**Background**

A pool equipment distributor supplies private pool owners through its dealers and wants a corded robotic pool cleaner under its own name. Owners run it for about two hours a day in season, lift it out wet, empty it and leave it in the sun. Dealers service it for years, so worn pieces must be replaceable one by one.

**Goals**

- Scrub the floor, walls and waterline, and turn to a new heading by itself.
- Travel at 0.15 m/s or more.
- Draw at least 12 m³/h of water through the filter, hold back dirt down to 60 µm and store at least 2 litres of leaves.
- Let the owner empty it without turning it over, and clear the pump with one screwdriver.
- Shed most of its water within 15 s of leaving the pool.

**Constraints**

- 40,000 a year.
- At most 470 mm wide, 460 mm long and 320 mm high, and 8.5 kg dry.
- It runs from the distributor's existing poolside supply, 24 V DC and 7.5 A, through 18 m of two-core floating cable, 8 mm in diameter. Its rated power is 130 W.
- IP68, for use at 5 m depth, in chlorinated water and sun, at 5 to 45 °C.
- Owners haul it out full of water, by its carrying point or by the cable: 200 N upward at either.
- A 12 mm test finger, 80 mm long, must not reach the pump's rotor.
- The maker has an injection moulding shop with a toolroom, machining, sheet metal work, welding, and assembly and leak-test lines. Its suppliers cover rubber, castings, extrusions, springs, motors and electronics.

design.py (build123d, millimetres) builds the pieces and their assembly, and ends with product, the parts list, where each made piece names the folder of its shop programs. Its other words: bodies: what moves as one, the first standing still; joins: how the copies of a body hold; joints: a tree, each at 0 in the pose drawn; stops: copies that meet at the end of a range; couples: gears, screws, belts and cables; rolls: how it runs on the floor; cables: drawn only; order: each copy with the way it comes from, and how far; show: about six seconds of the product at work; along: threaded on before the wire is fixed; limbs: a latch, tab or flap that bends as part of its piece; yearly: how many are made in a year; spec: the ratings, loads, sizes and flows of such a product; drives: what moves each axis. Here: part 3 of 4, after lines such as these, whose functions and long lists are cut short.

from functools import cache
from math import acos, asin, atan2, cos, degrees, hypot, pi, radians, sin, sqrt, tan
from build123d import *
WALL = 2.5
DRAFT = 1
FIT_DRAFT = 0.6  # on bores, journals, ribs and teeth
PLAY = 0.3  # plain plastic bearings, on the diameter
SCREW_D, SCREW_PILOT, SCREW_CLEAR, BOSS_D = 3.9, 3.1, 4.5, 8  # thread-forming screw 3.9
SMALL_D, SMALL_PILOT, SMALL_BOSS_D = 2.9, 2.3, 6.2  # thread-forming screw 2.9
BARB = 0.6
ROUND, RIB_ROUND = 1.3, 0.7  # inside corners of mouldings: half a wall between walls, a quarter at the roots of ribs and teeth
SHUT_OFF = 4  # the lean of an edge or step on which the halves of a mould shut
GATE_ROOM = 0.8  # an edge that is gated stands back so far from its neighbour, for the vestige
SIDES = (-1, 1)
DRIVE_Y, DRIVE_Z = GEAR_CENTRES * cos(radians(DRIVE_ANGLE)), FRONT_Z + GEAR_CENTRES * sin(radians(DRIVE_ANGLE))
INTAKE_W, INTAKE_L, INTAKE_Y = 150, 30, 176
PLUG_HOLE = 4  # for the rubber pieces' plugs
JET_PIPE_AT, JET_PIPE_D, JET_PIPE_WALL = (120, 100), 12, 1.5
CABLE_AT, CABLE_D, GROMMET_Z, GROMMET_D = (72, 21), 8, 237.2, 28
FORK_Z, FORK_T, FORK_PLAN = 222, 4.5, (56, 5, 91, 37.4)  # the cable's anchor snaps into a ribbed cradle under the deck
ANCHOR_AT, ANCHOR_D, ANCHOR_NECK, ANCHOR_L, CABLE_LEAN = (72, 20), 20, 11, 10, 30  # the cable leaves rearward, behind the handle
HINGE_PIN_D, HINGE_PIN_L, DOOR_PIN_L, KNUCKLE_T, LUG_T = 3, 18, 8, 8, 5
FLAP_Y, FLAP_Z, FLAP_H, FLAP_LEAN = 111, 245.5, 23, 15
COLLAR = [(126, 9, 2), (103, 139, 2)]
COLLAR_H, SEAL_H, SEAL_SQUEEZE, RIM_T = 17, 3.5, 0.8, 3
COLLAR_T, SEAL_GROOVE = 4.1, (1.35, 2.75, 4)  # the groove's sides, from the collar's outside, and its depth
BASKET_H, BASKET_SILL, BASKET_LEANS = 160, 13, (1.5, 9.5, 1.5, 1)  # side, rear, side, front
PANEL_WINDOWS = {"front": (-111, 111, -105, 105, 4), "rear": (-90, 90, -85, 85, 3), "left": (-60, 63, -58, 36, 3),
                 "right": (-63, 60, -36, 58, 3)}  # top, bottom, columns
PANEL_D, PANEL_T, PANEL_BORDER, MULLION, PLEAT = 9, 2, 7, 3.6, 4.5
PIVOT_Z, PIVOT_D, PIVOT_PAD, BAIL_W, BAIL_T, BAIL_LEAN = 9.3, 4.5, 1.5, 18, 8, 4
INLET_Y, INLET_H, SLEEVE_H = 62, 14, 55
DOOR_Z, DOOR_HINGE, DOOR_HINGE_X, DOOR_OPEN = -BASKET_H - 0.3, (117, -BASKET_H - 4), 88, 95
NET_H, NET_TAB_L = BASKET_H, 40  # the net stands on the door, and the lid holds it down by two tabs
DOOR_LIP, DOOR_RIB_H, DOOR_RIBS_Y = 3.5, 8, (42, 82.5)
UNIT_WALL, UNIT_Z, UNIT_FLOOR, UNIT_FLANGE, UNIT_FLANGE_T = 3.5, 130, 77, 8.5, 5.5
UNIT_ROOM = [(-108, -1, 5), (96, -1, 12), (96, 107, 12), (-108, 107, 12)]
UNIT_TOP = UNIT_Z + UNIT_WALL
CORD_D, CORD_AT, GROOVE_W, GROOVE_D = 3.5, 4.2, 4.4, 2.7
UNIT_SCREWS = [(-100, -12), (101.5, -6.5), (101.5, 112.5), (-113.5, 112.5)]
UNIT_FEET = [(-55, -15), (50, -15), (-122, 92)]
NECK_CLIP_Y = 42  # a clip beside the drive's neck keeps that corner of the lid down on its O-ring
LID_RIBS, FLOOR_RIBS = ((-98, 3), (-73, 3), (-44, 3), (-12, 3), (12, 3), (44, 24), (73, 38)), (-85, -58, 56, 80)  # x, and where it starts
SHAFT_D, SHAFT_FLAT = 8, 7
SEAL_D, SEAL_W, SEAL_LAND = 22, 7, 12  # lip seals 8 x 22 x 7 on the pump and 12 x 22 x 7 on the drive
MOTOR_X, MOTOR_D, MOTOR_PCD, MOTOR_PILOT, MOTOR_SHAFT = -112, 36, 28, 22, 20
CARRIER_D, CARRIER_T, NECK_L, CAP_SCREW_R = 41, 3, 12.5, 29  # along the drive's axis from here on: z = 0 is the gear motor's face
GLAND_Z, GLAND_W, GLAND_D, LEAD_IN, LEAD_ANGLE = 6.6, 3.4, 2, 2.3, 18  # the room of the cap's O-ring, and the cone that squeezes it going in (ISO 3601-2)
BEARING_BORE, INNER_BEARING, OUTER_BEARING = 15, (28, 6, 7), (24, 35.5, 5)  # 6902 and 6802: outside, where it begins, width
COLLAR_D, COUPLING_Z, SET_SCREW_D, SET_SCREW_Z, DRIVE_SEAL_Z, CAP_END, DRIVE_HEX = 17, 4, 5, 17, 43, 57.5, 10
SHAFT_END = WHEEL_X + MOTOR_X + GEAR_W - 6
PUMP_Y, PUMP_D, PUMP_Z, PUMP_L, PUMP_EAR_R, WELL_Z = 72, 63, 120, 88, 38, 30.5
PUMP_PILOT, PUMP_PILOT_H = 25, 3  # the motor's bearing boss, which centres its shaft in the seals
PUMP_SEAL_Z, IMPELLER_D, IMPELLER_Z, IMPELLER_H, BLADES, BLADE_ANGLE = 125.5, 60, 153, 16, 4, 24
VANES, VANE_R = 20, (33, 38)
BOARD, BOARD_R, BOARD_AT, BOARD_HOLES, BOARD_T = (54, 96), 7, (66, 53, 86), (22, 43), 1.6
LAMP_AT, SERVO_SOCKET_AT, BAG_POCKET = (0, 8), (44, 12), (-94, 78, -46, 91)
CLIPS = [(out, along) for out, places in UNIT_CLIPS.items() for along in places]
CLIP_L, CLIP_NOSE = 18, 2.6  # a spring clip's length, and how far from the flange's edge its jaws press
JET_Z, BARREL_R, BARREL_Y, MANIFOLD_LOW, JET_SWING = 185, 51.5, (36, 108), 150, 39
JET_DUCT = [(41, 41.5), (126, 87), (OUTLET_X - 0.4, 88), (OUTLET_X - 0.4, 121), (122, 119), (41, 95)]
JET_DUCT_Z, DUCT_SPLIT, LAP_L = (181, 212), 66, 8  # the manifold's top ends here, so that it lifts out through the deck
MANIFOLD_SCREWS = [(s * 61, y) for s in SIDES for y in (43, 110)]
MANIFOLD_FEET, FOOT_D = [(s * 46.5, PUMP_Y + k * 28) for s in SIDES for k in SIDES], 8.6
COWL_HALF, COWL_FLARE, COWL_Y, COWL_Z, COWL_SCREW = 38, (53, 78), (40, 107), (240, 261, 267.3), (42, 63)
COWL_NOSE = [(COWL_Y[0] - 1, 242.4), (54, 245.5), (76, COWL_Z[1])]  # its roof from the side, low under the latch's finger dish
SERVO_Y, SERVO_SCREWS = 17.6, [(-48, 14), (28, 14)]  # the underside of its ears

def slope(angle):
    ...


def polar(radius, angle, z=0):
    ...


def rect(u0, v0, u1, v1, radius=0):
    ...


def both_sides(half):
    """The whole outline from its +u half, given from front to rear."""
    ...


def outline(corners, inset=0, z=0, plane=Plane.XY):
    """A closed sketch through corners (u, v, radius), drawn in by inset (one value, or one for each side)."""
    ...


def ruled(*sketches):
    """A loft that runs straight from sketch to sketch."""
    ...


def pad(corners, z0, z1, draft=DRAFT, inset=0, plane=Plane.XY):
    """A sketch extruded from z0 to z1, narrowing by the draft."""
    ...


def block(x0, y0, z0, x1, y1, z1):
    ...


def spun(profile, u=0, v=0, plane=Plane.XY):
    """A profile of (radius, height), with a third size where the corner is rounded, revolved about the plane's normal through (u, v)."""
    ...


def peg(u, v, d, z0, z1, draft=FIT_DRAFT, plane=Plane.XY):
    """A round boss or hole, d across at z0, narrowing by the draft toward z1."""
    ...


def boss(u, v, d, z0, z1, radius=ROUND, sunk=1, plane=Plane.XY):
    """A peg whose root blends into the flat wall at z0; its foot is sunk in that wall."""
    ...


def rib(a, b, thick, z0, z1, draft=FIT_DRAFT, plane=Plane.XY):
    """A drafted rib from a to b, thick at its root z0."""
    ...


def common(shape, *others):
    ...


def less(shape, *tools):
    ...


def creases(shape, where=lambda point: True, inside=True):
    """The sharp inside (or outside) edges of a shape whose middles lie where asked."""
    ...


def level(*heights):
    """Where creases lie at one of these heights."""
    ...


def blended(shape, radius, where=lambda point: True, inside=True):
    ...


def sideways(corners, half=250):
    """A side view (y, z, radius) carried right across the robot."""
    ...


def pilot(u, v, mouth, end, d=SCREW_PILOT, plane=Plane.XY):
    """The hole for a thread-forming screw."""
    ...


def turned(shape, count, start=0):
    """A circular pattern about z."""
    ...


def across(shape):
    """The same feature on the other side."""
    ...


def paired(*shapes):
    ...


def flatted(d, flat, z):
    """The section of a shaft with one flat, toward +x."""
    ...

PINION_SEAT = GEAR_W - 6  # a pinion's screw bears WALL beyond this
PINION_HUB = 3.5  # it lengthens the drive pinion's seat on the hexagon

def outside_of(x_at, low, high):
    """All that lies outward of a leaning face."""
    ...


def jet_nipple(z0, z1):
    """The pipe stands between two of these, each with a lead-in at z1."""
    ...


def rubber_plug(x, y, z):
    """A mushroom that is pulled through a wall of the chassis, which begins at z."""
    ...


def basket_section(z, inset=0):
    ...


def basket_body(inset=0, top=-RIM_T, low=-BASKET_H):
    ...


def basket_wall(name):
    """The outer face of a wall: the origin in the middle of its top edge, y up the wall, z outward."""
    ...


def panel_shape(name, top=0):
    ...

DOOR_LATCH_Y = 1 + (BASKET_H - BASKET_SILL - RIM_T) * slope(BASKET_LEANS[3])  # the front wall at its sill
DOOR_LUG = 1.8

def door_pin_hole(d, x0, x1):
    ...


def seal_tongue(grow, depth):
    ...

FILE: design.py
@cache
def make_rim_seal():
    """A tongue that is 0.3 wider than its groove, and a thin lip that the lid's panel bends."""
    outside, inside = [(0.2, 0), (0.9, 0.9), (2, 1.1), (4.2, SEAL_H)], [(SEAL_GROOVE[1] + 0.15, 0), (2.95, 0.9), (4.8, SEAL_H - 0.6), (4.85, SEAL_H)]
    with BuildPart() as seal:
        add(ruled(*[outline(both_sides(COLLAR), inset, COLLAR_H + z) for inset, z in outside]))
        add(ruled(*[outline(both_sides(COLLAR), inset, COLLAR_H + z) for inset, z in inside]), mode=Mode.SUBTRACT)
        add(pad(both_sides(COLLAR), COLLAR_H, COLLAR_H + SEAL_H, 0, 4.85), mode=Mode.SUBTRACT)
        add(seal_tongue(0.15, SEAL_GROOVE[2] - 0.4))
    return seal.part


BAIL_REACH = (128, 104.5)  # inside the grip, in front and behind
BAIL_PLATE = 36  # how far a pivot's plate runs up the leg


def bail_section(x, inset, radius=12):
    front, rear = COLLAR[0][1] - PIVOT_PAD - PLAY, COLLAR[1][1] + PLAY
    corners = [(front, -20), (rear, -20), (rear, PIVOT_Z + BAIL_REACH[1]), (front, PIVOT_Z + BAIL_REACH[0])]
    grown = [Vector(v) for v in outline(corners, inset - BAIL_T).order_edges() for v in [v @ 0]]
    return outline([(p.X, p.Y, max(radius - inset, 1.5) if p.Y > 0 else 0) for p in grown], 0, x, Plane.YZ)


def pivot_plate(grow, short=0):
    half, end = 6.2 + grow, PIVOT_Z + BAIL_PLATE + grow - short
    return [(-half, PIVOT_Z - half, half - 0.1), (half, PIVOT_Z - half, half - 0.1), (half, end), (-half, end)]


def bail_ends():
    """The outer face of each leg; z points outward, y up."""
    front, rear = COLLAR[0][1] - PIVOT_PAD - PLAY - BAIL_T, COLLAR[1][1] + PLAY + BAIL_T
    return Plane((0, front, 0), (1, 0, 0), (0, -1, 0)), Plane((0, rear, 0), (-1, 0, 0), (0, 1, 0))


@cache
def make_basket_handle():
    half, groove, fin = BAIL_W / 2, 2.4, 2.7
    comb = [(-half, 0.4)]
    for k in range(3):
        x = -half + fin + k * (groove + fin)
        comb += [(x, 0), (x + 0.2, 4.5), (x + groove - 0.2, 4.5), (x + groove, 0)]
    with BuildPart() as handle:
        add(ruled(*[bail_section(x, inset) for x, inset in [*comb, (half, 0.4)]]))
        add([pad(rect(-half + 1, 0, half - 1, PIVOT_Z + BAIL_PLATE + 2.4), -5, 0, 0, plane=end) for end in bail_ends()])
        add(ruled(*[bail_section(x, BAIL_T - abs(x) * slope(DRAFT)) for x in (-half - 1, 0, half + 1)]), mode=Mode.SUBTRACT)
        add(pad([(-half - 0.1, PIVOT_Z - half - 0.1, half), (half + 0.1, PIVOT_Z - half - 0.1, half), (half + 0.1, 200), (-half - 0.1, 200)],
                20, -170, 0, plane=Plane.XZ), mode=Mode.INTERSECT)
        for end in bail_ends():
            add([pad(pivot_plate(0.3), 0.5, -4.5, plane=end), peg(0, PIVOT_Z, PIVOT_D, -4.5, -BAIL_T, 0, end)], mode=Mode.SUBTRACT)
    return handle.part


@cache
def make_handle_pivot():
    """Its pin goes through the leg and turns in the rim; z = 0 is the leg's outer face."""
    r, end = PIVOT_D / 2, -BAIL_T - PLAY - COLLAR_T
    with BuildPart() as pivot:
        add(pad(pivot_plate(0, GATE_ROOM), -4.5, -1.2))
        add(spun([(0, -4.5), (r, -4.5), (r - 0.08, end + 0.4), (r - 0.5, end), (0, end)], 0, PIVOT_Z))
    return pivot.part


def panel_edges(name):
    """Both upright edges of a panel: a plane at the middle of each, x away from the panel and z out of the wall."""
    b0, b1, t1, t0 = (Vector(*corner) for corner in panel_shape(name))
    return [Plane((low + high) / 2, (high - low).cross(Vector(0, 0, side)), (0, 0, 1)) for low, high, side in ((b0, t0, -1), (b1, t1, 1))]


def panel_lean(name):
    return -basket_wall(name).z_dir.Z


def filter_panel(name):
    shape, columns = panel_shape(name, -0.3 - WALL * panel_lean(name)), PANEL_WINDOWS[name][4]
    (b0, low), (b1, _), (u1, _), (u0, _) = shape
    top_edge = (PANEL_D - WALL) * panel_lean(name)
    lip = -WALL - 0.05
    with BuildPart() as panel:
        add(ruled(outline(shape, [0.3, 0.3, 0.3 + top_edge, 0.3], -PANEL_D), outline(shape, 0.1, lip), outline(shape, 0.2, 0)))
        for edge in panel_edges(name):
            add([pad(rect(-1, s * 14, 2, s * 56), lip, lip - 1.8, plane=edge) for s in SIDES])  # lips behind the wall
            add(edge * pad([(-1.6, -0.5), (-0.15, -0.5), (-0.15, 0.1), (BARB + 0.1, 0.1), (BARB + 0.1, 0.8), (-0.4, 2), (-1.5, 2)],
                           -7, 7, 0, plane=Plane.XZ))  # barb
        pocket = pad(panel_shape(name, -0.3 - PANEL_D * panel_lean(name)), -PANEL_D, -PANEL_T, inset=PANEL_T + 0.2)
        add(blended(pocket, PANEL_T / 2, lambda p: p.Z > 1 - PANEL_D, inside=False), mode=Mode.SUBTRACT)
        bars, dimples = [], []
        for k in range(1, columns):
            top, foot = u0 + (u1 - u0) * k / columns, b0 + (b1 - b0) * k / columns
            lobe = 25 if 2 * k == columns else 21 if name == "front" else 17
            bars += [rib((top, 0), (foot, low), MULLION, -PANEL_T - 1, 1), peg(top, -10, lobe, -PANEL_T - 1, 1)]
            if 2 * k != columns:
                dimples += [peg(top + spot.X, spot.Y - 10, 2.4, 0, -0.8, 10) for spot in (polar(lobe / 2 - 3.5, angle) for angle in (0, 180, 270))]
        bars.append(rib((-130, low / 2), (130, low / 2), MULLION, -PANEL_T - 1, 1))
        add(less(pad(shape, 0.01, -PANEL_T - 0.01, inset=PANEL_BORDER), *bars), mode=Mode.SUBTRACT)
        add(dimples, mode=Mode.SUBTRACT)
    return panel.part


def make_pleated_media(name):
    """A pack of pleated polyester, bonded behind a panel's bars."""
    shape, deep, t = panel_shape(name, -0.3 - PANEL_D * panel_lean(name)), PANEL_D - PANEL_T - 0.5, 0.5
    reach = int(max(abs(u) for u, _ in shape) / PLEAT) + 1
    wave = [(k * PLEAT + u, -PANEL_T - z) for k in range(-reach, reach) for u, z in ((-0.5, 0), (0.5, 0), (PLEAT / 2, deep - 2))]
    back = [(k * PLEAT + u, -PANEL_T - z) for k in range(-reach, reach) for u, z in ((0, t), (PLEAT / 2 - 0.5, deep - 2 + t), (PLEAT / 2 + 0.5, deep - 2 + t))]
    with BuildPart() as pack:
        extrude(Face(Wire.make_polygon([(u, 1, z) for u, z in wave + back[::-1]])), BASKET_H, dir=(0, -1, 0))
        edge = [(*corner, PANEL_T + 1.6) for corner in shape]  # trimmed to the radii of the panel's pocket
        add(ruled(*[outline(edge, PANEL_T + inset, -z) for inset, z in ((1.25, PANEL_T - 0.2), (0.35, PANEL_T + 0.7), (0.35, PANEL_D))]), mode=Mode.INTERSECT)
    return pack.part


@cache
def make_front_filter_panel():
    return filter_panel("front")


@cache
def make_rear_filter_panel():
    return filter_panel("rear")


@cache
def make_left_filter_panel():
    return filter_panel("left")


@cache
def make_right_filter_panel():
    return filter_panel("right")


def inlet_shape(grow):
    return rect(-INTAKE_W / 2 - grow, INLET_Y - INTAKE_L / 2 - grow, INTAKE_W / 2 + grow, INLET_Y + INTAKE_L / 2 + grow, 4 + grow)


SLEEVE_PLUGS = [(x, INLET_Y + s * (INTAKE_L / 2 + 10)) for x in (-60, 0, 60) for s in SIDES]
DOOR_ARM = DOOR_LATCH_Y - DOOR_LUG - 0.2  # the inner face of the door's latch


def door_heel():
    """From the hinge to the corner of the door's knuckle that meets the frame when the door hangs open."""
    rise = -BASKET_H - DOOR_HINGE[1]
    return polar(hypot(5, rise), degrees(atan2(rise, 5)) - DOOR_OPEN)


def barb_window(top, front=0):
    """The way of the pin that forms the underside of the door's barb."""
    shape, sill = rect(-8, DOOR_ARM - front, 8, DOOR_ARM + 1.7), BASKET_SILL - BASKET_H
    return ruled(*[outline(shape, [0, *[(z - sill) * slope(SHUT_OFF)] * 3], z) for z in (DOOR_Z - WALL, top)])


def door_lip(section, inset):
    """An upstand that reaches into the foot of the frame or of the net."""
    root, tip = (Pos(0, 0, DOOR_Z + BASKET_H + z) for z in (0, DOOR_LIP))
    outer, inner = (ruled(root * section(-BASKET_H, inset + a), tip * section(-BASKET_H, inset + b)) for a, b in ((0, 0.2), (1.6, 1.4)))
    return less(outer, inner)


@cache
def make_basket_door():
    (y, z), sill, low = DOOR_HINGE, BASKET_SILL - BASKET_H, DOOR_Z - WALL
    heel, hollow = door_heel(), ruled(basket_section(low, 3.2), Pos(0, 0, -9) * basket_section(low, 3.1))

    with BuildPart() as door:  # the basket's floor
        add(common(ruled(basket_section(low, 0.2), Pos(0, 0, WALL) * basket_section(low, 0.3)), pad(rect(-150, -10, 150, y - 0.3), low, DOOR_Z)))
        notch = [(DOOR_HINGE_X - 0.2, y - 4.5), (DOOR_HINGE_X + 4.6, y - 4.5), (DOOR_HINGE_X + 8, y - 2),
                 (150, y - 2), (150, y + 1), (DOOR_HINGE_X - 0.2, y + 1)]
        add(paired(pad(notch, DOOR_Z + 1, low - 1)), mode=Mode.SUBTRACT)
        knuckle = sideways([(y - 9, low + 1), (y - 3, z - 3.6), (y + heel.X - 1.5, z + heel.Y), (y + heel.X, z + heel.Y),
                            (y + 2.8, z + 1), (y - 0.5, DOOR_Z - 0.1), (y - 3, DOOR_Z - 0.1)])
        add(paired(common(knuckle, pad(rect(DOOR_HINGE_X - 4.3, y - 12, DOOR_HINGE_X - 0.25, y + 9), DOOR_Z, z - 7, FIT_DRAFT))))
        add(pad(inlet_shape(2), DOOR_Z, DOOR_Z + INLET_H, FIT_DRAFT))
        clear_of_hinge = sideways([(-10, low - 20), (y - 13, low - 20), (y - 12, low), (y - 13, low + 20), (-10, low + 20)])
        add([common(door_lip(basket_section, 9.5), clear_of_hinge), door_lip(net_section, PANEL_T + 0.6)])
        ribs = less(common(basket_body(1.2, low + 1, low - DOOR_RIB_H), clear_of_hinge),
                    *[common(hollow, pad(rect(-150, y0 + 0.8, 150, y1 - 0.8), low, low - 9, -FIT_DRAFT))
                      for y0, y1 in zip((-10, *DOOR_RIBS_Y), (*DOOR_RIBS_Y, y))])
        add(ribs)  # they keep it flat under the filter's pressure
        arm = [(DOOR_ARM - 1.7, low), (DOOR_ARM + 3.6, low), (DOOR_ARM + 3.6, DOOR_Z), (DOOR_ARM, DOOR_Z), (DOOR_ARM + 0.1, sill), (DOOR_ARM + 1.6, sill),
               (DOOR_ARM + 1.6, sill + 1), (DOOR_ARM - 0.4, sill + 5), (DOOR_ARM - 1.4, sill + 5)]
        add(common(sideways(arm), pad(rect(-14, -9, 14, 12), low, sill + 6, FIT_DRAFT)))
        add([pad(inlet_shape(0), low, DOOR_Z + INLET_H, FIT_DRAFT, inset=0), *paired(door_pin_hole(HINGE_PIN_D + 0.2, DOOR_HINGE_X - 5, DOOR_HINGE_X))],
            mode=Mode.SUBTRACT)
        add([peg(*at, PLUG_HOLE, DOOR_Z, low) for at in SLEEVE_PLUGS], mode=Mode.SUBTRACT)
        add(barb_window(DOOR_Z), mode=Mode.SUBTRACT)
        add([pad(rect(s * 8, DOOR_ARM - 0.3, s * 15, DOOR_ARM + 2), sill + 6, sill - 1) for s in SIDES], mode=Mode.SUBTRACT)
    return door.part


def sleeve_body(wall):
    t = 1.2 - wall
    lips = rect(-INTAKE_W / 2 + 4 - t, INLET_Y - 0.6 - t, INTAKE_W / 2 - 4 + t, INLET_Y + 0.6 + t, 0.5 + t)
    return ruled(outline(inlet_shape(1.9 + t), 0, DOOR_Z), outline(inlet_shape(1.75 + t), 0, DOOR_Z + INLET_H + 1), outline(lips, 0, DOOR_Z + SLEEVE_H))


@cache
def make_inlet_sleeve():
    """The flow opens its lips; at rest they keep the dirt in."""
    with BuildPart() as sleeve:
        add([sleeve_body(0), pad(inlet_shape(13.5), DOOR_Z, DOOR_Z + 1.6)])
        add([Pos(*at, DOOR_Z) * Rot(180, 0, 0) * rubber_plug(0, 0, 0) for at in SLEEVE_PLUGS])
        add(sleeve_body(1.2), mode=Mode.SUBTRACT)
    return sleeve.part


def net_section(z, inset):
    return outline([(x, y, 12) for x, y, _ in both_sides(COLLAR)], [8 + inset - z * slope(lean) for lean in (4, 10.5, 4, 4)], z)


def net_body(inset, top=PANEL_T, low=-NET_H):
    return ruled(net_section(low, inset), net_section(top, inset))


def net_windows():
    """The windows of each side, and the way that the side faces."""
    top, low = -9, 9 - NET_H
    front = [rect(x - 23, low, x + 23, top, 3) for x in (-76, -25.5, 25.5, 76)]
    rear = [rect(x - 24, low, x + 24, top, 3) for x in (-52, 0, 52)]
    side = [[(42, low, 3), (64, low, 3), (72, top, 3), (32, top, 3)], [(68, low, 3), (89, low, 3), (115, top, 3), (76, top, 3)]]
    left = [pad(w, 125, 75, FIT_DRAFT, plane=Plane.YZ) for w in side]
    return {"-Y": [pad(w, -10, -36, FIT_DRAFT, plane=Plane.XZ) for w in front], "+Y": [pad(w, -135, -94, FIT_DRAFT, plane=Plane.XZ) for w in rear],
            "+X": left, "-X": [across(w) for w in left]}


@cache
def make_net_basket():
    with BuildPart() as net:  # the coarse inner stage
        add(net_body(0))
        add(pad(both_sides(COLLAR), 0, PANEL_T, inset=5))
        side = outline(both_sides(COLLAR), 6.8).edges().filter_by(GeomType.LINE).sort_by(Axis.X)[-1]
        ends = [tuple(side @ 0.5 + (side % 0.5) * s * NET_TAB_L / 2) for s in SIDES]
        add(paired(rib(*ends, 2, PANEL_T, COLLAR_H + SEAL_H - SEAL_SQUEEZE - 0.2)))
        add([net_body(PANEL_T, PANEL_T + 1, -NET_H - 1), *[w for windows in net_windows().values() for w in windows]], mode=Mode.SUBTRACT)
    return net.part


@cache
def make_net_mesh():
    with BuildPart() as mesh:
        add(net_body(PANEL_T, -4, 4 - NET_H))
        add(net_body(PANEL_T + 0.3, -3, 3 - NET_H), mode=Mode.SUBTRACT)
    return mesh.part


# ================================================================ sealed motor unit
def drive_plane():
    """On the gear motor's face; z runs out along its shaft, x rearward."""
    return Plane((MOTOR_X, DRIVE_Y, DRIVE_Z), (0, 1, 0), (-1, 0, 0))


def unit_body(wall):
    """The housing's outside (wall = UNIT_WALL) or its room (0), with the pump motor's well."""
    low, radius, cut = UNIT_FLOOR - wall, UNIT_WALL / 2 + wall, 8.5 + wall / 2
    foot = UNIT_ROOM[0][1] + (UNIT_Z - low) * slope(FIT_DRAFT) - wall + cut
    tub = blended(pad(UNIT_ROOM, UNIT_Z, low, FIT_DRAFT, -wall), radius, level(low), inside=False)
    bevel = sideways([(foot + 1, low - 1), (foot - 20, low + 20), (foot - 20, low - 1)])  # it clears the vault over the front brush
    well = boss(0, PUMP_Y, PUMP_D + 2.8 + 2 * wall, low, WELL_Z - wall, sunk=radius) if wall else peg(0, PUMP_Y, PUMP_D + 2.8, low + 2, WELL_Z)
    return [less(tub, bevel), blended(well, radius, level(WELL_Z - wall), inside=False)]


def unit_flange(z0, z1):
    """The flange of the housing or its lid, with an ear at each screw."""
    webs = [rib((x, y), (x - 5 * round(x / 200), y + (5 if y < 0 else -5)), BOSS_D + 1.6, z0, z1, DRAFT) for x, y in UNIT_SCREWS]
    return [pad(UNIT_ROOM, z0, z1, inset=-UNIT_FLANGE), *webs, *[peg(x, y, BOSS_D + 2, z0, z1, DRAFT) for x, y in UNIT_SCREWS]]


def neck_bore():
    """The seat of carrier and cap. Its mouth is wider than the O-ring on the cap, and both edges of the lead-in are rounded."""
    r, land = CARRIER_D / 2, CARRIER_D / 2 + GLAND_D + 0.04
    mouth = land + LEAD_IN * slope(LEAD_ANGLE)
    bore = spun([(0, -6), (MOTOR_D / 2 + 0.4, -6), (MOTOR_D / 2 + 0.5, 0), (r + 0.05, 0), (r + 0.12, GLAND_Z), (r + GLAND_D, GLAND_Z, 0.3),
                 (land, NECK_L - LEAD_IN, 1), (mouth, NECK_L, 0.3), (mouth + 0.5, NECK_L), (mouth + 0.5, NECK_L + 1), (0, NECK_L + 1)], plane=drive_plane())
    return less(bore, *[drive_plane() * key for key in turned(pad(rect(-2, r - 1.8, 2, r + 1), 0, CARRIER_T), 4)])  # keys for the carrier


def clip_place(out, along):
    (x0, y0, _), _, (x1, y1, _), _ = UNIT_ROOM
    edge = Vector(along, y1 if out[1] > 0 else y0) if out[1] else Vector(x1 if out[0] > 0 else x0, along)
    return Plane(edge + Vector(out) * UNIT_FLANGE + Vector(0, 0, UNIT_Z + (UNIT_WALL - UNIT_FLANGE_T) / 2), Vector(0, 0, 1).cross(Vector(out)), out)

def clip_seats(way):
    """The notches in the lid (way = 1) or the housing's flange (-1) that the clips' jaws drop into."""
    face = (UNIT_FLANGE_T + UNIT_WALL) / 2
    notch = [(way * (face + 0.3), 1.6 - CLIP_NOSE), (way * (face - 0.5), -CLIP_NOSE), (way * (face + 0.3), -1.6 - CLIP_NOSE)]
    step = [(way * (face + 0.3), 0.5), (way * (face - 0.6), 0.5), *notch[1:]]  # over the neck it runs out to the edge, the way the slide draws
    return [clip_place(*clip) * sideways(step if way < 0 and clip == ((-1, 0, 0), NECK_CLIP_Y) else notch, CLIP_L / 2 + 0.4) for clip in CLIPS]


@cache
def make_motor_housing():
    plane, under_flange = drive_plane(), UNIT_Z - UNIT_FLANGE_T
    with BuildPart() as housing:
        add(unit_body(UNIT_WALL))
        add(unit_flange(UNIT_Z, under_flange))
        fillet(creases(housing.part, level(under_flange)), ROUND)
        add([boss(x, y, BOSS_D + 0.2, under_flange, UNIT_Z - 13, RIB_ROUND) for x, y in UNIT_SCREWS])
        add([pad(rect(x - 10, y - 6, x + 10, y + 10, 4) if y < 0 else rect(x - 6, y - 10, x + 10, y + 10, 4), UNIT_Z, under_flange) for x, y in UNIT_FEET])
        add([rib((x, 30), (x, 103), 2.4, UNIT_FLOOR - 1, UNIT_FLOOR - UNIT_WALL - 9) for x in FLOOR_RIBS])
        fillet(creases(housing.part, level(UNIT_FLOOR - UNIT_WALL)), UNIT_WALL / 4)
        add(peg(0, 0, CARRIER_D + 11.8, 6, -0.4, plane=plane), mode=Mode.SUBTRACT)  # the flange keeps clear of the neck
        add(peg(0, 0, CARRIER_D + 8.4, -6, NECK_L, plane=plane))
        add([peg(s * CAP_SCREW_R, 0, BOSS_D, -1, NECK_L, plane=plane) for s in SIDES] + [rib((-CAP_SCREW_R, 0), (CAP_SCREW_R, 0), 3, -1, NECK_L, plane=plane)])
        add([*unit_body(0), neck_bore()], mode=Mode.SUBTRACT)
        groove = less(pad(UNIT_ROOM, UNIT_Z, UNIT_Z - GROOVE_D, inset=-CORD_AT - GROOVE_W / 2), pad(UNIT_ROOM, UNIT_Z - GROOVE_D, UNIT_Z, inset=GROOVE_W / 2 - CORD_AT))
        add(blended(groove, RIB_ROUND, level(UNIT_Z - GROOVE_D), inside=False), mode=Mode.SUBTRACT)
        x, y, z = BOARD_AT
        stands = [(x + i * BOARD_HOLES[0], y + j * BOARD_HOLES[1]) for i in SIDES for j in SIDES]
        add([peg(*at, SMALL_BOSS_D, UNIT_FLOOR - 0.5, z) for at in stands])
        add(rib((-40, DRIVE_Y - 10), (-40, DRIVE_Y + 10), 2.4, UNIT_FLOOR - 0.5, DRIVE_Z - MOTOR_D / 2 - 0.8))  # it catches the gear motor in a knock
        add(less(pad(rect(*BAG_POCKET, 3), UNIT_FLOOR - 0.5, UNIT_FLOOR + 22, FIT_DRAFT, inset=-2.4),
                 pad(rect(*BAG_POCKET, 3), UNIT_FLOOR + 22, UNIT_FLOOR - 0.5, FIT_DRAFT)))
        fillet(creases(housing.part, lambda p: UNIT_FLOOR - 0.1 < p.Z < UNIT_FLOOR + 10 and p.X > UNIT_ROOM[0][0] + 1), RIB_ROUND)
        holes = [pilot(*at, z, z - 9, SMALL_PILOT) for at in stands] + [pilot(x, y, UNIT_Z, UNIT_Z - 13) for x, y in UNIT_SCREWS]
        holes += [peg(x, y, SCREW_CLEAR, UNIT_Z, under_flange) for x, y in UNIT_FEET] + [pilot(s * CAP_SCREW_R, 0, NECK_L, -1, plane=plane) for s in SIDES]
        add(holes + clip_seats(-1), mode=Mode.SUBTRACT)
    return housing.part


PUMP_EARS = [(p.X, PUMP_Y + p.Y) for p in (polar(PUMP_EAR_R, 45 + 90 * k) for k in range(4))]
SOCKET_D, SERVO_SOCKET_D, LAMP_D = 20, 12, 8  # the threads of the sockets for supply (M20) and servo (M12), and of the lamp (M8)


@cache
def make_motor_housing_lid():
    r, top, register, foot = SEAL_D / 2, PUMP_SEAL_Z + 2 * SEAL_W + 0.5, PUMP_PILOT / 2 + 0.02, PUMP_Z + PUMP_PILOT_H + 0.3
    with BuildPart() as lid:
        add(unit_flange(UNIT_Z, UNIT_TOP))
        add(less(pad(UNIT_ROOM, UNIT_Z, UNIT_Z - 3, 5, inset=0.2), pad(UNIT_ROOM, UNIT_Z - 3, UNIT_Z, inset=2.2)))  # the lip that centres it
        add(spun([(0, PUMP_Z + 0.3), (register + 2.8, PUMP_Z + 0.3), (register + 3, UNIT_Z), (r + 3, UNIT_TOP), (r + 2.9, top), (0, top)], 0, PUMP_Y))
        add([peg(*at, BOSS_D, UNIT_Z, PUMP_Z) for at in PUMP_EARS] + [peg(*at, FOOT_D, MANIFOLD_LOW, UNIT_TOP, -FIT_DRAFT) for at in MANIFOLD_FEET])
        add([rib((x, y), (x, 103), 2.2, UNIT_Z, PUMP_Z + 0.7) for x, y in LID_RIBS])
        vane = rib((VANE_R[0], 0), (VANE_R[1], 0), 2.2, UNIT_TOP, MANIFOLD_LOW - PLAY)  # they straighten the pump's intake and keep fingers out
        add([Pos(0, PUMP_Y) * v for v in turned(vane, VANES, 180 / VANES)])
        add(spun([(0, top), (r + 0.3, top), (r - 0.03, top - 0.5), (r - 0.17, PUMP_SEAL_Z), (SHAFT_D / 2 + 0.8, PUMP_SEAL_Z), (SHAFT_D / 2 + 0.75, foot),
                  (register, foot), (register, PUMP_Z + 0.8), (register + 0.8, PUMP_Z), (0, PUMP_Z)], 0, PUMP_Y), mode=Mode.SUBTRACT)  # seals, and the motor's pilot
        holes = [pilot(*at, PUMP_Z, UNIT_Z + 1) for at in PUMP_EARS] + [pilot(*at, MANIFOLD_LOW, UNIT_TOP + 1) for at in MANIFOLD_FEET]
        holes += [peg(*at, SCREW_CLEAR, UNIT_TOP, UNIT_Z) for at in UNIT_SCREWS]
        holes += [peg(*at, d + 0.3, UNIT_TOP, UNIT_Z) for at, d in ((CABLE_AT, SOCKET_D), (SERVO_SOCKET_AT, SERVO_SOCKET_D), (LAMP_AT, LAMP_D))]
        add(holes + clip_seats(1), mode=Mode.SUBTRACT)
    return lid.part


@cache
def make_motor_carrier():
    """It floats in the housing's neck, so that the gear motor takes only torque; its pads locate the inner bearing."""
    d, start, _ = INNER_BEARING
    with BuildPart() as carrier:
        add(peg(0, 0, CARRIER_D - 0.2, CARRIER_T, 0, DRAFT))
        add(turned(rib((d / 2 - 1, -3), (d / 2 - 1, 3), 2, CARRIER_T, start - 0.1), 4))
        Hole(MOTOR_PILOT / 2 + 0.05)
        with PolarLocations(MOTOR_PCD / 2, 4, 45):
            Hole(1.65)
        with PolarLocations(CARRIER_D / 2, 4):
            Box(3.9, 4.2, 4 * CARRIER_T, mode=Mode.SUBTRACT)
    return carrier.part


def cap_room(wall=0):
    """The inside of the drive cap, as far as the wall behind the outer bearing."""
    r, (d, start, width) = CARRIER_D / 2, OUTER_BEARING
    steps = [(r - 2.9, CARRIER_T), (r - 3, NECK_L + 1.5), (d / 2 + 0.6, start - 1), (d / 2 + 0.01, start), (d / 2 - 0.04, start + width + 0.5)]
    return spun([(0, CARRIER_T), *[(radius + wall, z) for radius, z in steps], (0, start + width + 0.5)])


@cache
def make_drive_cap():
    """A snout that holds both bearings and both seals in line; eight ribs in its mouth are the inner bearing's seat."""
    r, seat, flange, (d, start, width), (outer, outer_z, outer_w) = CARRIER_D / 2, SEAL_D / 2, NECK_L + 3, INNER_BEARING, OUTER_BEARING
    outside = [(r - 0.5, CARRIER_T), (r - 0.1, CARRIER_T + 1), (r, GLAND_Z + GLAND_W, 0.3),
               (r + GLAND_D - 0.1, GLAND_Z + GLAND_W), (r + GLAND_D - 0.05, NECK_L),  # this shoulder pushes the O-ring past the lead-in
               (r + 4, NECK_L), (r + 3.9, flange), (r - 0.5, flange, ROUND), (outer / 2 + 2.9, outer_z),
               (outer / 2 + 2.8, outer_z + outer_w + 1), (seat + 2.8, DRIVE_SEAL_Z + 1), (seat + 2.6, CAP_END)]
    inside = [(seat + 0.4, CAP_END), (seat - 0.03, CAP_END - 0.5), (seat - 0.17, DRIVE_SEAL_Z), (seat - 2, DRIVE_SEAL_Z), (seat - 2, CARRIER_T)]
    side_view = [(d / 2 + 0.6, start - 0.3), (d / 2 + 0.02, start + 0.5), (d / 2 - 0.05, start + width), (outer / 2 + 0.9, start + width),
                 (outer / 2 + 0.7, outer_z - 1), (r - 2, NECK_L + 1.5), (r - 2, start - 0.3)]
    with BuildPart() as cap:
        add(spun(outside + inside))
        add(cap_room(), mode=Mode.SUBTRACT)
        add(turned(common(spun(side_view), rib((0, 0), (r, 0), 2.4, outer_z, CARRIER_T)), 8, 22.5))
        add([pad(rect(s * (r + 1), -5.5, s * (CAP_SCREW_R + 5), 5.5, 4), NECK_L, flange) for s in SIDES])
        with Locations(*[(s * CAP_SCREW_R, 0) for s in SIDES]):
            Hole(SCREW_CLEAR / 2)
    return cap.part


SHAFT_TAP_L, SHAFT_CHAMFER, HEX_CORNERS, HEX_Z = 12, 0.5, 11.3, SHAFT_END - PINION_SEAT - PINION_HUB - 0.2
COLLAR_Z, LAND_Z = (sum(INNER_BEARING[1:]), OUTER_BEARING[1]), sum(OUTER_BEARING[1:])
SOCKET_BORE, SOCKET_DRILL, SOCKET_DEPTH, TAP_DRILL, DRILL_POINT = SHAFT_D + 0.02, 7.8, MOTOR_SHAFT + 1.5 - COUPLING_Z, 3.3, 140
SHAFT_STEPS = [  # diameter, z: a seat for each bearing, the collar between them, the seals' land with its lead-in, and the hexagon's blank
    (BEARING_BORE - 2 * SHAFT_CHAMFER, COUPLING_Z), (BEARING_BORE, COUPLING_Z + SHAFT_CHAMFER), (BEARING_BORE, COLLAR_Z[0]), (COLLAR_D, COLLAR_Z[0]),
    (COLLAR_D, COLLAR_Z[1]), (BEARING_BORE, COLLAR_Z[1]), (BEARING_BORE, LAND_Z), (BEARING_BORE - 2 * SHAFT_CHAMFER, LAND_Z + SHAFT_CHAMFER),
    (SEAL_LAND, LAND_Z + SHAFT_CHAMFER), (SEAL_LAND, HEX_Z - 1.3), (HEX_CORNERS, HEX_Z), (HEX_CORNERS, SHAFT_END - 1), (HEX_CORNERS - 2, SHAFT_END)]


@cache
def make_drive_shaft():
    """Its socket takes the gear motor's shaft; from the collar outward each step is smaller than the last, so that no ring is pressed over the seals' land."""
    cone = 1 / slope(DRILL_POINT / 2)
    bore, drill, floor, core, end = SOCKET_BORE / 2, SOCKET_DRILL / 2, COUPLING_Z + SOCKET_DEPTH, TAP_DRILL / 2, SHAFT_END - SHAFT_TAP_L
    with BuildPart() as shaft:
        with BuildSketch(Plane.XZ):
            Polygon((0, COUPLING_Z), *[(d / 2, z) for d, z in SHAFT_STEPS], (0, SHAFT_END), align=None)
        revolve(axis=Axis.Z)
        with BuildSketch(Plane.XY.offset(HEX_Z)):
            Circle(SEAL_LAND)
            RegularPolygon(DRIVE_HEX / 2, 6, major_radius=False, rotation=30, mode=Mode.SUBTRACT)
        extrude(amount=SHAFT_END - HEX_Z, mode=Mode.SUBTRACT)
        add(spun([(0, COUPLING_Z), (bore + 0.3, COUPLING_Z), (bore, COUPLING_Z + 0.3), (bore, floor - 0.6),
                  (drill, floor - 0.6), (drill, floor), (0, floor + drill * cone)]), mode=Mode.SUBTRACT)
        add(spun([(0, SHAFT_END), (2.3, SHAFT_END), (2, SHAFT_END - 0.5), (2, end), (core, end), (core, end - 2), (0, end - 2 - core * cone)]),
            mode=Mode.SUBTRACT)  # M4
        with Locations(Plane.YZ.offset(COLLAR_D / 2) * Pos(0, SET_SCREW_Z)):
            Hole(SET_SCREW_D / 2, COLLAR_D / 2)  # M5 set screw
    return shaft.part


@cache
def make_board():
    with BuildPart() as board:
        with BuildSketch():
            RectangleRounded(*BOARD, BOARD_R)
            with GridLocations(2 * BOARD_HOLES[0], 2 * BOARD_HOLES[1], 2, 2):
                Circle(1.6, mode=Mode.SUBTRACT)
        extrude(amount=BOARD_T)
    return board.part


# ================================================================ pump and jet
IMPELLER_HUB, IMPELLER_SEAT = 14, 11


def blade_plane():
    """The middle of the blade that lies on +x; turned anticlockwise from above, it lifts the water."""
    return Plane((0, 0, IMPELLER_H / 2), (1, 0, 0), (0, sin(radians(BLADE_ANGLE)), cos(radians(BLADE_ANGLE))))


@cache
def make_impeller():
    r = IMPELLER_D / 2
    plan = pad([(5, -3), (r - 4, -14, 3), (r + 3, 0, 20), (r - 4, 14, 3), (5, 3)], -1, IMPELLER_H + 1, 0)
    blade = common(plan, pad(rect(0, -20, 40, 20), -1.1, 1.1, 0, plane=blade_plane()), peg(0, 0, IMPELLER_D, 0, IMPELLER_H, 0))
    with BuildPart() as impeller:
        add(spun([(0, 0), (IMPELLER_HUB / 2 - 0.2, 0), (IMPELLER_HUB / 2, IMPELLER_H / 2),
                  (IMPELLER_HUB / 2 - 0.2, IMPELLER_SEAT + 3), (0, IMPELLER_SEAT + 3)]))
        add(turned(blade, BLADES))
        add(ruled(flatted(SHAFT_D + 0.21, SHAFT_FLAT + 0.21, 0), flatted(SHAFT_D, SHAFT_FLAT, IMPELLER_SEAT)), mode=Mode.SUBTRACT)
        Hole(SCREW_CLEAR / 2)
    return impeller.part


JET_PLANE = Plane((0, 0, JET_Z), (-1, 0, 0), (0, 1, 0))  # z runs rearward along the diverter's axis
JOURNAL_D, TOP_PORT, BAR_X = 11, rect(-16.5, 44, 16.5, 104, 2), 5.8  # a full swing shuts the port


def barrel_plan(grow):
    return rect(-BARREL_R - grow, BARREL_Y[0] - grow, BARREL_R + grow, BARREL_Y[1] + grow)


def jet_ducts(wall, z):
    """The two side ducts, from the joint to height z; with wall = 0, the water in them."""
    sides = [-wall, -wall, 0 if wall else -2, -wall, -wall, 0]
    lean = abs(z - JET_Z) * slope(DRAFT)
    return paired(ruled(outline(JET_DUCT, sides, JET_Z), outline(JET_DUCT, [s + lean for s in sides], z)))


def manifold_flange(z):
    """The flange round the barrel, with an ear in each corner between barrel and duct."""
    (x, front), (_, rear) = MANIFOLD_SCREWS[-2:]
    return [pad(barrel_plan(WALL + 1), JET_Z, z), *paired(pad(rect(BARREL_R, front - 5, x + 4.8, rear + 5, 3), JET_Z, z))]


def barrel_tongues(grow):
    """They reach down from the top into the base, and bring the halves of the diverter's bearings in line."""
    return paired(*[rib((JOURNAL_D - grow, y), (BARREL_R + grow, y), 1.1 + 2 * grow, JET_Z, JET_Z - 1.3 - 2 * grow, 5)
                    for y in (BARREL_Y[0] - 1.6, BARREL_Y[1] + 1.6)])


def duct_tongues(grow):
    """They locate a duct's cover in the base for welding."""
    middle = [edge for edge in outline(JET_DUCT, -WALL / 2).edges() if edge.length > 50 and edge.center().X > DUCT_SPLIT]
    return [rib(tuple(edge @ (0.38 - grow / 90)), tuple(edge @ (0.96 + grow / 90)), 0.9 + 2 * grow, JET_Z, JET_Z - 1 - 2 * grow, 5)
            for edge in (e if (e % 0).X > 0 else e.reversed() for e in middle)]


def past_split(gap, lean=SHUT_OFF):
    """All that lies outward of the end of the manifold's top."""
    return outside_of(lambda z: DUCT_SPLIT + gap + (z - JET_Z) * slope(lean), JET_Z - 5, JET_Z + 60)


def barrel(wall):
    return common(peg(0, 0, 2 * (BARREL_R + wall), 0, 150, 0, JET_PLANE), pad(barrel_plan(wall - 0.02), JET_Z, JET_Z + 60, FIT_DRAFT))


def manifold_room():
    """The water in the barrel and both ducts, its upper edges rounded."""
    roof = JET_DUCT_Z[1]
    vault = common(peg(0, 0, 2 * BARREL_R, 0, 150, 0, JET_PLANE), pad(rect(-60, BARREL_Y[0], 60, BARREL_Y[1]), JET_Z, JET_Z + 60, FIT_DRAFT))
    return [blended(vault, ROUND, lambda p: p.Z > roof, inside=False), *[blended(duct, ROUND, level(roof), inside=False) for duct in jet_ducts(0, roof)]]


def journals():
    return peg(0, 0, JOURNAL_D + PLAY, BARREL_Y[0] - 7, BARREL_Y[1] + 6, 0, JET_PLANE)


def cowl_plan(rear):
    """It flares toward the lid's duct."""
    (wide, start), (front, end) = COWL_FLARE, COWL_Y
    return both_sides([(COWL_HALF, front, 4), (COWL_HALF, start, 10), (wide, end - 4, 5), (wide, rear)])


def duct_lap(wall):
    """The sleeve on the top's end, which lies over a duct's cover."""
    return common(jet_ducts(WALL + wall, JET_DUCT_Z[1] + WALL + wall)[0], past_split(-3.5))


@cache
def make_manifold_top():
    x, y = COWL_SCREW
    with BuildPart() as top:
        add([barrel(WALL), *jet_ducts(WALL, JET_DUCT_Z[1] + WALL)])
        add(paired(less(duct_lap(1.8), past_split(LAP_L, -SHUT_OFF))))
        add(paired(common(duct_lap(0.15), past_split(0))), mode=Mode.SUBTRACT)
        add(manifold_flange(JET_Z + WALL))
        chimney = cowl_plan(COWL_Y[1] + 2)
        add([pad(chimney, JET_Z + 8, COWL_Z[0], FIT_DRAFT, -0.5), *paired(peg(x, y, BOSS_D + 0.6, JET_DUCT_Z[1], COWL_Z[0]))])
        flue = less(pad(chimney, COWL_Z[0] + 2, JET_DUCT_Z[1] - 4, FIT_DRAFT, 2.08), barrel(WALL), *jet_ducts(WALL, JET_DUCT_Z[1] + WALL))
        add(blended(flue, RIB_ROUND, lambda p: p.Z < COWL_Z[0] + 1, inside=False), mode=Mode.SUBTRACT)
        add(manifold_room(), mode=Mode.SUBTRACT)
        (half, front, _), (_, rear, _) = TOP_PORT[1:3]
        slots = [pad(rect(x0, front, x1, rear, 2), COWL_Z[0], JET_Z + 40) for x0, x1 in ((-half, -BAR_X - 1), (1 - BAR_X, BAR_X - 1), (BAR_X + 1, half))]
        add(paired(rib((BAR_X, COWL_Y[0] + 1), (BAR_X, rear + 4), 1.9, JET_Z + BARREL_R + 1, COWL_Z[0])))  # two bars keep fingers from the impeller
        add(barrel_tongues(0))
        add([journals(), *slots, *paired(pilot(x, y, COWL_Z[0], COWL_Z[0] - 21.5))], mode=Mode.SUBTRACT)
        add([peg(*at, SCREW_CLEAR, JET_Z + WALL, JET_Z) for at in MANIFOLD_SCREWS], mode=Mode.SUBTRACT)
    return top.part


@cache
def make_duct_cover_left():
    with BuildPart() as cover:
        add(common(jet_ducts(WALL, JET_DUCT_Z[1] + WALL)[0], past_split(0.2)))
        add(manifold_room()[1], mode=Mode.SUBTRACT)
        add(duct_tongues(0))
    return cover.part


@cache
def make_duct_cover_right():
    with BuildPart() as cover:
        add(make_duct_cover_left())
        mirror(about=Plane.YZ, mode=Mode.REPLACE)
    return cover.part


SERVO_L, SERVO_W, SERVO_EARS, SERVO_AXIS, SERVO_DOWN, SERVO_UP = 40.4, 20, 54.5, 10.1, 26.7, 10  # standard servo case
SERVO_MID = SERVO_AXIS - SERVO_L / 2


def servo_tray(wall, z):
    """Half of the box round the servo, from the joint to height z; with wall = 0, its room."""
    body = rect(SERVO_MID - SERVO_L / 2 - 0.35 - wall, SERVO_Y - SERVO_DOWN - 0.5 - wall,
                SERVO_MID + SERVO_L / 2 + 0.35 + wall, SERVO_Y + SERVO_UP + (2.2 if not wall else 3))
    ears = rect(SERVO_MID - SERVO_EARS / 2 - 0.4 - wall, SERVO_Y - 0.2 - wall, SERVO_MID + SERVO_EARS / 2 + 0.4 + wall, SERVO_Y + 2.7 + wall)
    return [pad(shape, JET_Z, z, FIT_DRAFT) for shape in (body, ears)]


def servo_room(z):
    body, ears = servo_tray(0, z)
    return [blended(body, 0.5, lambda p: not level(JET_Z)(p), inside=False), ears]


def servo_flange(z):
    return pad(rect(SERVO_SCREWS[0][0] - 5, SERVO_SCREWS[0][1] - 6, SERVO_SCREWS[1][0] + 5, BARREL_Y[0] - WALL - 1.3, 2), JET_Z, z)


def servo_lead_notch():
    return pad(rect(SERVO_AXIS - 1, SERVO_Y - SERVO_DOWN + 1, SERVO_AXIS + 4, SERVO_Y - SERVO_DOWN + 7), JET_Z, JET_Z + 4.5, 5)


def past_base():
    """All that lies outward of the leaning ends of the base's duct walls."""
    return outside_of(lambda z: JET_DUCT[2][0] - 0.1 - (z - JET_DUCT_Z[0]) * slope(SHUT_OFF), JET_DUCT_Z[0], JET_Z + 1)


@cache
def make_manifold_base():
    floor, shroud, low = MANIFOLD_LOW + WALL, IMPELLER_D / 2 + 0.8, JET_Z - SERVO_W / 2
    with BuildPart() as base:
        add([pad(barrel_plan(WALL), JET_Z, MANIFOLD_LOW, FIT_DRAFT), *jet_ducts(WALL, JET_DUCT_Z[0] - WALL), *servo_tray(2, low - 2)])
        add([*manifold_flange(JET_Z - WALL), servo_flange(JET_Z - WALL), pad(rect(-30, BARREL_Y[0] - 6, 12, BARREL_Y[0] - 2), JET_Z, JET_Z - WALL),
             jet_nipple(JET_DUCT_Z[0] - 1, JET_DUCT_Z[0] - WALL - 8)])
        add([peg(*at, BOSS_D, JET_Z - 1, JET_Z - 12) for at in SERVO_SCREWS] + [peg(*at, BOSS_D, JET_Z - 1, JET_Z - 15) for at in MANIFOLD_SCREWS])
        fillet(creases(base.part, lambda p: p.Z < JET_Z - WALL + 0.1 and p.Y > BARREL_Y[0] - 4), RIB_ROUND)
        r, mouth = FOOT_D / 2 + 0.08, MANIFOLD_LOW - WALL  # a socket on one of the motor unit's posts and two cheeks on the next centre the shroud
        lip, (x, y) = [(r, MANIFOLD_LOW), (r + 0.05, mouth + 0.7), (r + 0.6, mouth), (r + 1.9, mouth), (r + 2, MANIFOLD_LOW)], MANIFOLD_FEET[0]
        add([spun(lip, -x, y), *[pad([(y + s * u, z) for u, z in lip], x - 3, x + 3, 0, plane=Plane.YZ) for s in SIDES]])
        (end, front), (_, rear) = JET_DUCT[2:4]
        add(paired(pad(rect(end - 2.4, front - 2, end - 0.1, rear + 2), JET_DUCT_Z[0] - 1, JET_DUCT_Z[0] - 10, FIT_DRAFT)))  # aprons close the outlets' throats
        sill = pad(barrel_plan(WALL), JET_Z - 20, JET_Z + 1, FIT_DRAFT, inset=-0.2)
        rooms = [pad(barrel_plan(0), JET_Z, floor, FIT_DRAFT), *[less(duct, sill) for duct in jet_ducts(0, JET_DUCT_Z[0])]]
        add([*[blended(room, ROUND, lambda p: p.Z < JET_Z - 0.1 and abs(p.X) < end, inside=False) for room in rooms], *servo_room(low), *paired(past_base())],
            mode=Mode.SUBTRACT)
        add(boss(0, PUMP_Y, 2 * shroud + 5.8, floor, IMPELLER_Z + IMPELLER_H + 1.5, 0.5))
        add(spun([(0, MANIFOLD_LOW), (shroud + 1.8, MANIFOLD_LOW), (shroud + 0.3, IMPELLER_Z), (shroud + 0.1, JET_Z - 10), (0, JET_Z - 10)], 0, PUMP_Y),
            mode=Mode.SUBTRACT)
        holes = [pilot(*at, JET_Z, JET_Z - 15) for at in MANIFOLD_SCREWS] + [pilot(*at, JET_Z, JET_Z - 12) for at in SERVO_SCREWS]
        holes += [peg(*at, SCREW_CLEAR, floor, MANIFOLD_LOW) for at in MANIFOLD_FEET] + barrel_tongues(0.05) + paired(*duct_tongues(0.05))
        add([*holes, journals(), peg(*JET_PIPE_AT, 5.5, JET_DUCT_Z[0], JET_DUCT_Z[0] - 11)], mode=Mode.SUBTRACT)
    return base.part


@cache
def make_servo_cap():
    high = JET_Z + SERVO_W / 2
    with BuildPart() as cap:
        add([*servo_tray(2, high + 2), servo_flange(JET_Z + WALL)])
        fillet(creases(cap.part), RIB_ROUND)
        add([*servo_room(high), servo_lead_notch(), peg(0, 0, JOURNAL_D + 1, SERVO_Y, BARREL_Y[0], 0, JET_PLANE),
             *[peg(*at, SCREW_CLEAR, JET_Z + WALL, JET_Z) for at in SERVO_SCREWS]], mode=Mode.SUBTRACT)
    return cap.part


SPLINE_D, SPLINE_Y = 5.9, (SERVO_Y + SERVO_UP + 1.6, SERVO_Y + SERVO_UP + 5.4)  # 25-tooth servo spline


def hood(wall):
    r, (y0, y1) = BARREL_R - 1 - wall, BARREL_Y
    return common(peg(0, 0, 2 * r, 0, 150, 0, JET_PLANE), pad(rect(-60, y0 + 0.9 + wall, 60, y1 - 0.9 - wall), JET_Z, JET_Z + 60, FIT_DRAFT))


def spline(z0, z1, grow=0):
    points = [polar(SPLINE_D / 2 + grow - 0.3 * (k % 2), 7.2 * k, z0) for k in range(50)]
    return Solid.extrude(Face(Wire.make_polygon(points)), (0, 0, z1 - z0))


@cache
def make_jet_diverter():
    """An arched hood: upright it covers both side ducts, rocked it uncovers one."""
    (y0, y1), r = BARREL_Y, JOURNAL_D / 2
    with BuildPart() as diverter:
        add(hood(0))
        add(hood(2.2), mode=Mode.SUBTRACT)
        fillet(creases(diverter.part), 1.1)
        add(peg(0, 0, JOURNAL_D, SPLINE_Y[0] + 0.8, y0 + 3, 0, JET_PLANE))
        add(peg(0, 0, JOURNAL_D, y1 - 3, y1 + WALL + 0.5, 0, JET_PLANE))
        add([JET_PLANE * spline(SPLINE_Y[0], SPLINE_Y[1] + 0.2, -0.02), peg(0, 0, 5, SPLINE_Y[1], y0 + 1, plane=JET_PLANE),
             peg(0, 0, 6, y1 + WALL + 0.5, y1 - 1, plane=JET_PLANE)], mode=Mode.SUBTRACT)
        add(pad(TOP_PORT, JET_Z + 55, JET_Z + 40), mode=Mode.SUBTRACT)
    return diverter.part


def cowl_body(wall):
    (y0, y1), (z0, z1, z2) = COWL_Y, COWL_Z
    side_view = [(y0 - 1, z0 - 1), *[(y, z - wall, radius) for (y, z), radius in zip(COWL_NOSE, (0, 10, 16))], (90, z1 - wall, 12),
                 (y1, z2 - wall), (y1 + 12, z2 - wall), (y1 + 12, z0 - 1)]
    return common(pad(cowl_plan(y1 + 2 + 3 * wall), z0, z2 + 1, inset=wall), sideways(side_view))


def before_cowl_mouth():
    """All that lies in front of the cowl's leaning rear edge."""
    low, high = COWL_Z[0] - 1, COWL_Z[2] + 1
    return sideways([(0, low), *[(COWL_Y[1] - (z - COWL_Z[0]) * slope(SHUT_OFF), z) for z in (low, high)], (0, high)])


@cache
def make_exhaust_cowl():
    """It turns the top jet rearward, into the lid; a sill carries the water on to the lid's panel."""
    (x, y), wide, end, low = COWL_SCREW, COWL_FLARE[0], COWL_Y[1], COWL_Z[0]
    with BuildPart() as cowl:
        add([common(cowl_body(0), before_cowl_mouth()), *paired(pad(rect(COWL_HALF - 6, y - 5, x + 5, y + 5, 3), low, low + WALL))])
        add([blended(cowl_body(2), 1, lambda p: p.Z > low + 0.1 and p.Y < end + 3, inside=False), *paired(peg(x, y, SCREW_CLEAR, low + WALL, low))], mode=Mode.SUBTRACT)
        add([pad(rect(0.2 - wide, end + 0.2, wide - 0.2, FLAP_Y + 2.8), low, low + 1.8),
             *paired(pad(rect(wide - 1.9, end - 1.5, wide - 0.2, end + 2), low, low + 1.8))])
    return cowl.part


# ================================================================ bought parts
def turned_part(profile):
    with BuildPart() as piece:
        with BuildSketch(Plane.XZ):
            Polygon(*profile, align=None)
        revolve(axis=Axis.Z)
    return piece.part


@cache
def make_screw(d, length, head, height, tip):
    """A pan head screw with a cross recess."""
    with BuildPart() as screw:
        add(turned_part([(0, -length), (tip / 2, -length), (d / 2, (d - tip) / (2 if tip > d / 2 else 1) - length), (d / 2, 0),
                         (head / 2, 0), (head / 2, 0.55 * height), (head / 3, height), (0, height)]))
        with Locations((0, 0, height)):
            Box(d, d / 5, height, mode=Mode.SUBTRACT)
            Box(d / 5, d, height, mode=Mode.SUBTRACT)
    return screw.part


def make_tapping_screw(length):
    return make_screw(SCREW_D, length, 7.4, 3.24, 0.8)


SET_SCREW_L = 5


def make_set_screw():
    with BuildPart() as screw:
        add(turned_part([(0, -SET_SCREW_L), (1.75, -SET_SCREW_L), (SET_SCREW_D / 2, 0.75 - SET_SCREW_L), (SET_SCREW_D / 2, 0), (0, 0)]))
        with BuildSketch():
            RegularPolygon(1.25, 6, major_radius=False)
        extrude(amount=-2, mode=Mode.SUBTRACT)
    return screw.part


def make_housing_clip():
    """A spring clip as it sits on both flanges, pushed on along -z; its flared jaws are formed 0.4 closer, and drop into notches."""
    half, t = (UNIT_FLANGE_T + UNIT_WALL) / 2, 0.7
    jaw = [(half + 0.3, 0), (half + 0.3, 1.5 - CLIP_NOSE), (half - 0.5, -CLIP_NOSE), (half + 0.7, -2 - CLIP_NOSE)]
    with BuildPart() as clip:
        add(sideways(both_sides([(half + 0.3 + t, t, 1), *[(u + t, v) for u, v in jaw[1:]], *jaw[::-1]][::-1]), CLIP_L / 2))
    return clip.part


def make_cable_grommet():
    """Its bore is a bell that the cable bends in."""
    bore, r = CABLE_D / 2 + 0.3, GROMMET_D / 2
    return turned_part([(bore + 0.4, -4.5), (r, -4.5), (r + 1.2, -WALL), (r - 0.1, -WALL), (r - 0.1, 0), (r + 2, 0), (r + 1.5, 2), (9, 3.5), (7, 3),
                        (bore + 0.9, 1), (bore, -2)])


def make_cable_anchor():
    """A spool; its lower flange takes the pull."""
    bore, neck, r, top = CABLE_D / 2, ANCHOR_NECK / 2, ANCHOR_D / 2, FORK_T + 0.2
    return turned_part([(bore, top + 2), (neck + 2, top + 2), (neck + 2, top), (neck, top), (neck, 0), (r, 0), (r, -4), (bore + 2, -ANCHOR_L), (bore, -ANCHOR_L)])


def make_dowel_pin(length):
    r = HINGE_PIN_D / 2
    return turned_part([(0, 0), (r - 0.3, 0), (r, 0.3), (r, length - 0.3), (r - 0.3, length), (0, length)])


def make_bearing_ring(inner, outer, width):
    return turned_part([(inner / 2, 0), (outer / 2, 0), (outer / 2, width), (inner / 2, width)])


def make_lip_seal(bore):
    r, h = bore / 2, (SEAL_D - bore) / 2
    ring = [(0.93, 0), (1, 0.1), (1, 0.9), (0.93, 1), (0.76, 1), (0.72, 0.95), (0.72, 0.28), (0.3, 0.28), (0.25, 0.42),
            (0.4, 0.6), (0.36, 0.88), (0.23, 0.95), (0, 0.72), (0.2, 0.28), (0.22, 0)]
    return turned_part([(r + a * h, b * SEAL_W) for a, b in ring])


def make_housing_o_ring():
    """As it lies in its groove."""
    path = outline(UNIT_ROOM, -CORD_AT)
    with BuildPart() as ring:
        with BuildSketch(Plane(path @ 0, z_dir=path % 0)):
            Circle(CORD_D / 2)
        sweep(path=path)
    return ring.part


def make_cap_o_ring():
    with BuildPart() as ring:
        Torus(CARRIER_D / 2 + 1, 1.25)
    return ring.part


GEARBOX_L, CAN_L, ENCODER_L = 39.5, 57, 14


def make_drive_gear_motor():
    r, can = MOTOR_D / 2, -GEARBOX_L - CAN_L
    with BuildPart() as motor:
        add(turned_part([(0, can - ENCODER_L), (r - 2, can - ENCODER_L), (r - 2, can), (r - 0.1, can), (r - 0.1, -GEARBOX_L),
                         (r, -GEARBOX_L), (r, 0), (MOTOR_PILOT / 2, 0), (MOTOR_PILOT / 2, 2.5), (0, 2.5)]))
        with Locations((0, -7, can - ENCODER_L - 2)):
            Box(15, 5, 5)  # six-way plug
        with PolarLocations(MOTOR_PCD / 2, 4, 45):
            Cylinder(1.5, 14, mode=Mode.SUBTRACT)
        Cylinder(SHAFT_D / 2 + 0.1, 14, mode=Mode.SUBTRACT)
    return motor.part


def make_motor_shaft(low, high, flat, tapped=0):
    with BuildPart() as shaft:
        add(turned_part([(0, low), (SHAFT_D / 2, low), (SHAFT_D / 2, high - 0.4), (SHAFT_D / 2 - 0.4, high), (0, high)]))
        add(block(SHAFT_FLAT - SHAFT_D / 2, -SHAFT_D, high - flat, SHAFT_D, SHAFT_D, high + 1), mode=Mode.SUBTRACT)
        if tapped:
            with Locations((0, 0, high)):
                Hole(2, tapped)
    return shaft.part


PUMP_SHAFT = IMPELLER_Z + IMPELLER_SEAT - PUMP_Z


def make_pump_motor():
    with BuildPart() as motor:
        add(turned_part([(0, -PUMP_L), (PUMP_D / 2 - 2, -PUMP_L), (PUMP_D / 2, 2 - PUMP_L), (PUMP_D / 2, 0), (PUMP_PILOT / 2, 0),
                         (PUMP_PILOT / 2, PUMP_PILOT_H - 0.4), (PUMP_PILOT / 2 - 0.4, PUMP_PILOT_H), (0, PUMP_PILOT_H)]))
        with BuildSketch(Plane.XY.offset(-3)):
            with PolarLocations(PUMP_EAR_R - 5, 4, 45):
                SlotOverall(19, 9)
            with PolarLocations(PUMP_EAR_R, 4, 45):
                Circle(SCREW_CLEAR / 2, mode=Mode.SUBTRACT)
        extrude(amount=3)
        with Locations((PUMP_D / 2 + 1, 0, -12)):
            Box(6, 14, 8)  # terminals
        Cylinder(SHAFT_D / 2 + 0.1, 40, mode=Mode.SUBTRACT)
    return motor.part


def make_gap_filler():
    """It is dosed into the well and rises round the pump motor, whose 22 W it leads to the wetted wall."""
    with BuildPart() as filler:
        add(common(unit_body(0)[1], block(-50, 0, 0, 50, 150, UNIT_FLOOR - 1)))
        add(Pos(0, PUMP_Y, PUMP_Z) * make_pump_motor(), mode=Mode.SUBTRACT)
    return filler.part


def make_servo_case():
    """Its ears' underside lies on z = 0, the output on the z axis."""
    with BuildPart() as case:
        with Locations((SERVO_MID, 0, (SERVO_UP - SERVO_DOWN) / 2)):
            Box(SERVO_L, SERVO_W, SERVO_UP + SERVO_DOWN)
        fillet(case.edges().filter_by(Axis.Z), 1)
        with BuildSketch():
            with Locations((SERVO_MID, 0)):
                RectangleRounded(SERVO_EARS, SERVO_W, 1.6)
                with GridLocations(49.5, 10, 2, 2):
                    Circle(2.2, mode=Mode.SUBTRACT)
        extrude(amount=2.5)
        with Locations((0, 0, SERVO_UP + 0.8)):
            Cylinder(6.5, 1.6)
        with Locations((0, 0, SERVO_UP + 1.6)):
            Hole(SPLINE_D / 2 + 0.1, 4)
    return case.part


def make_servo_output():
    with BuildPart() as output:
        add(spline(SPLINE_Y[0] - SERVO_Y, SPLINE_Y[1] - SERVO_Y))
        add(peg(0, 0, SPLINE_D, SPLINE_Y[0] - SERVO_Y - 4, SPLINE_Y[0] - SERVO_Y, 0))
    return output.part


def make_panel_part(d, head, height, below):
    """A sealed socket or lamp: its head stands on z = 0, its thread goes through the housing's lid."""
    return turned_part([(0, -below), (d / 2, -below), (d / 2, 0), (head / 2, 0), (head / 2, 4), (d / 2 + 1, 5),
                        (d / 2 + 1, height - 2), (d / 2 - 1, height), (0, height)])


def make_panel_nut(d, flats):
    with BuildPart() as nut:
        with BuildSketch():
            RegularPolygon(flats / 2, 6, major_radius=False)
            Circle(d / 2, mode=Mode.SUBTRACT)
        extrude(amount=-4)
    return nut.part


SOCKET_H, PLUG_H, LAMP_H = 16, 34, 14
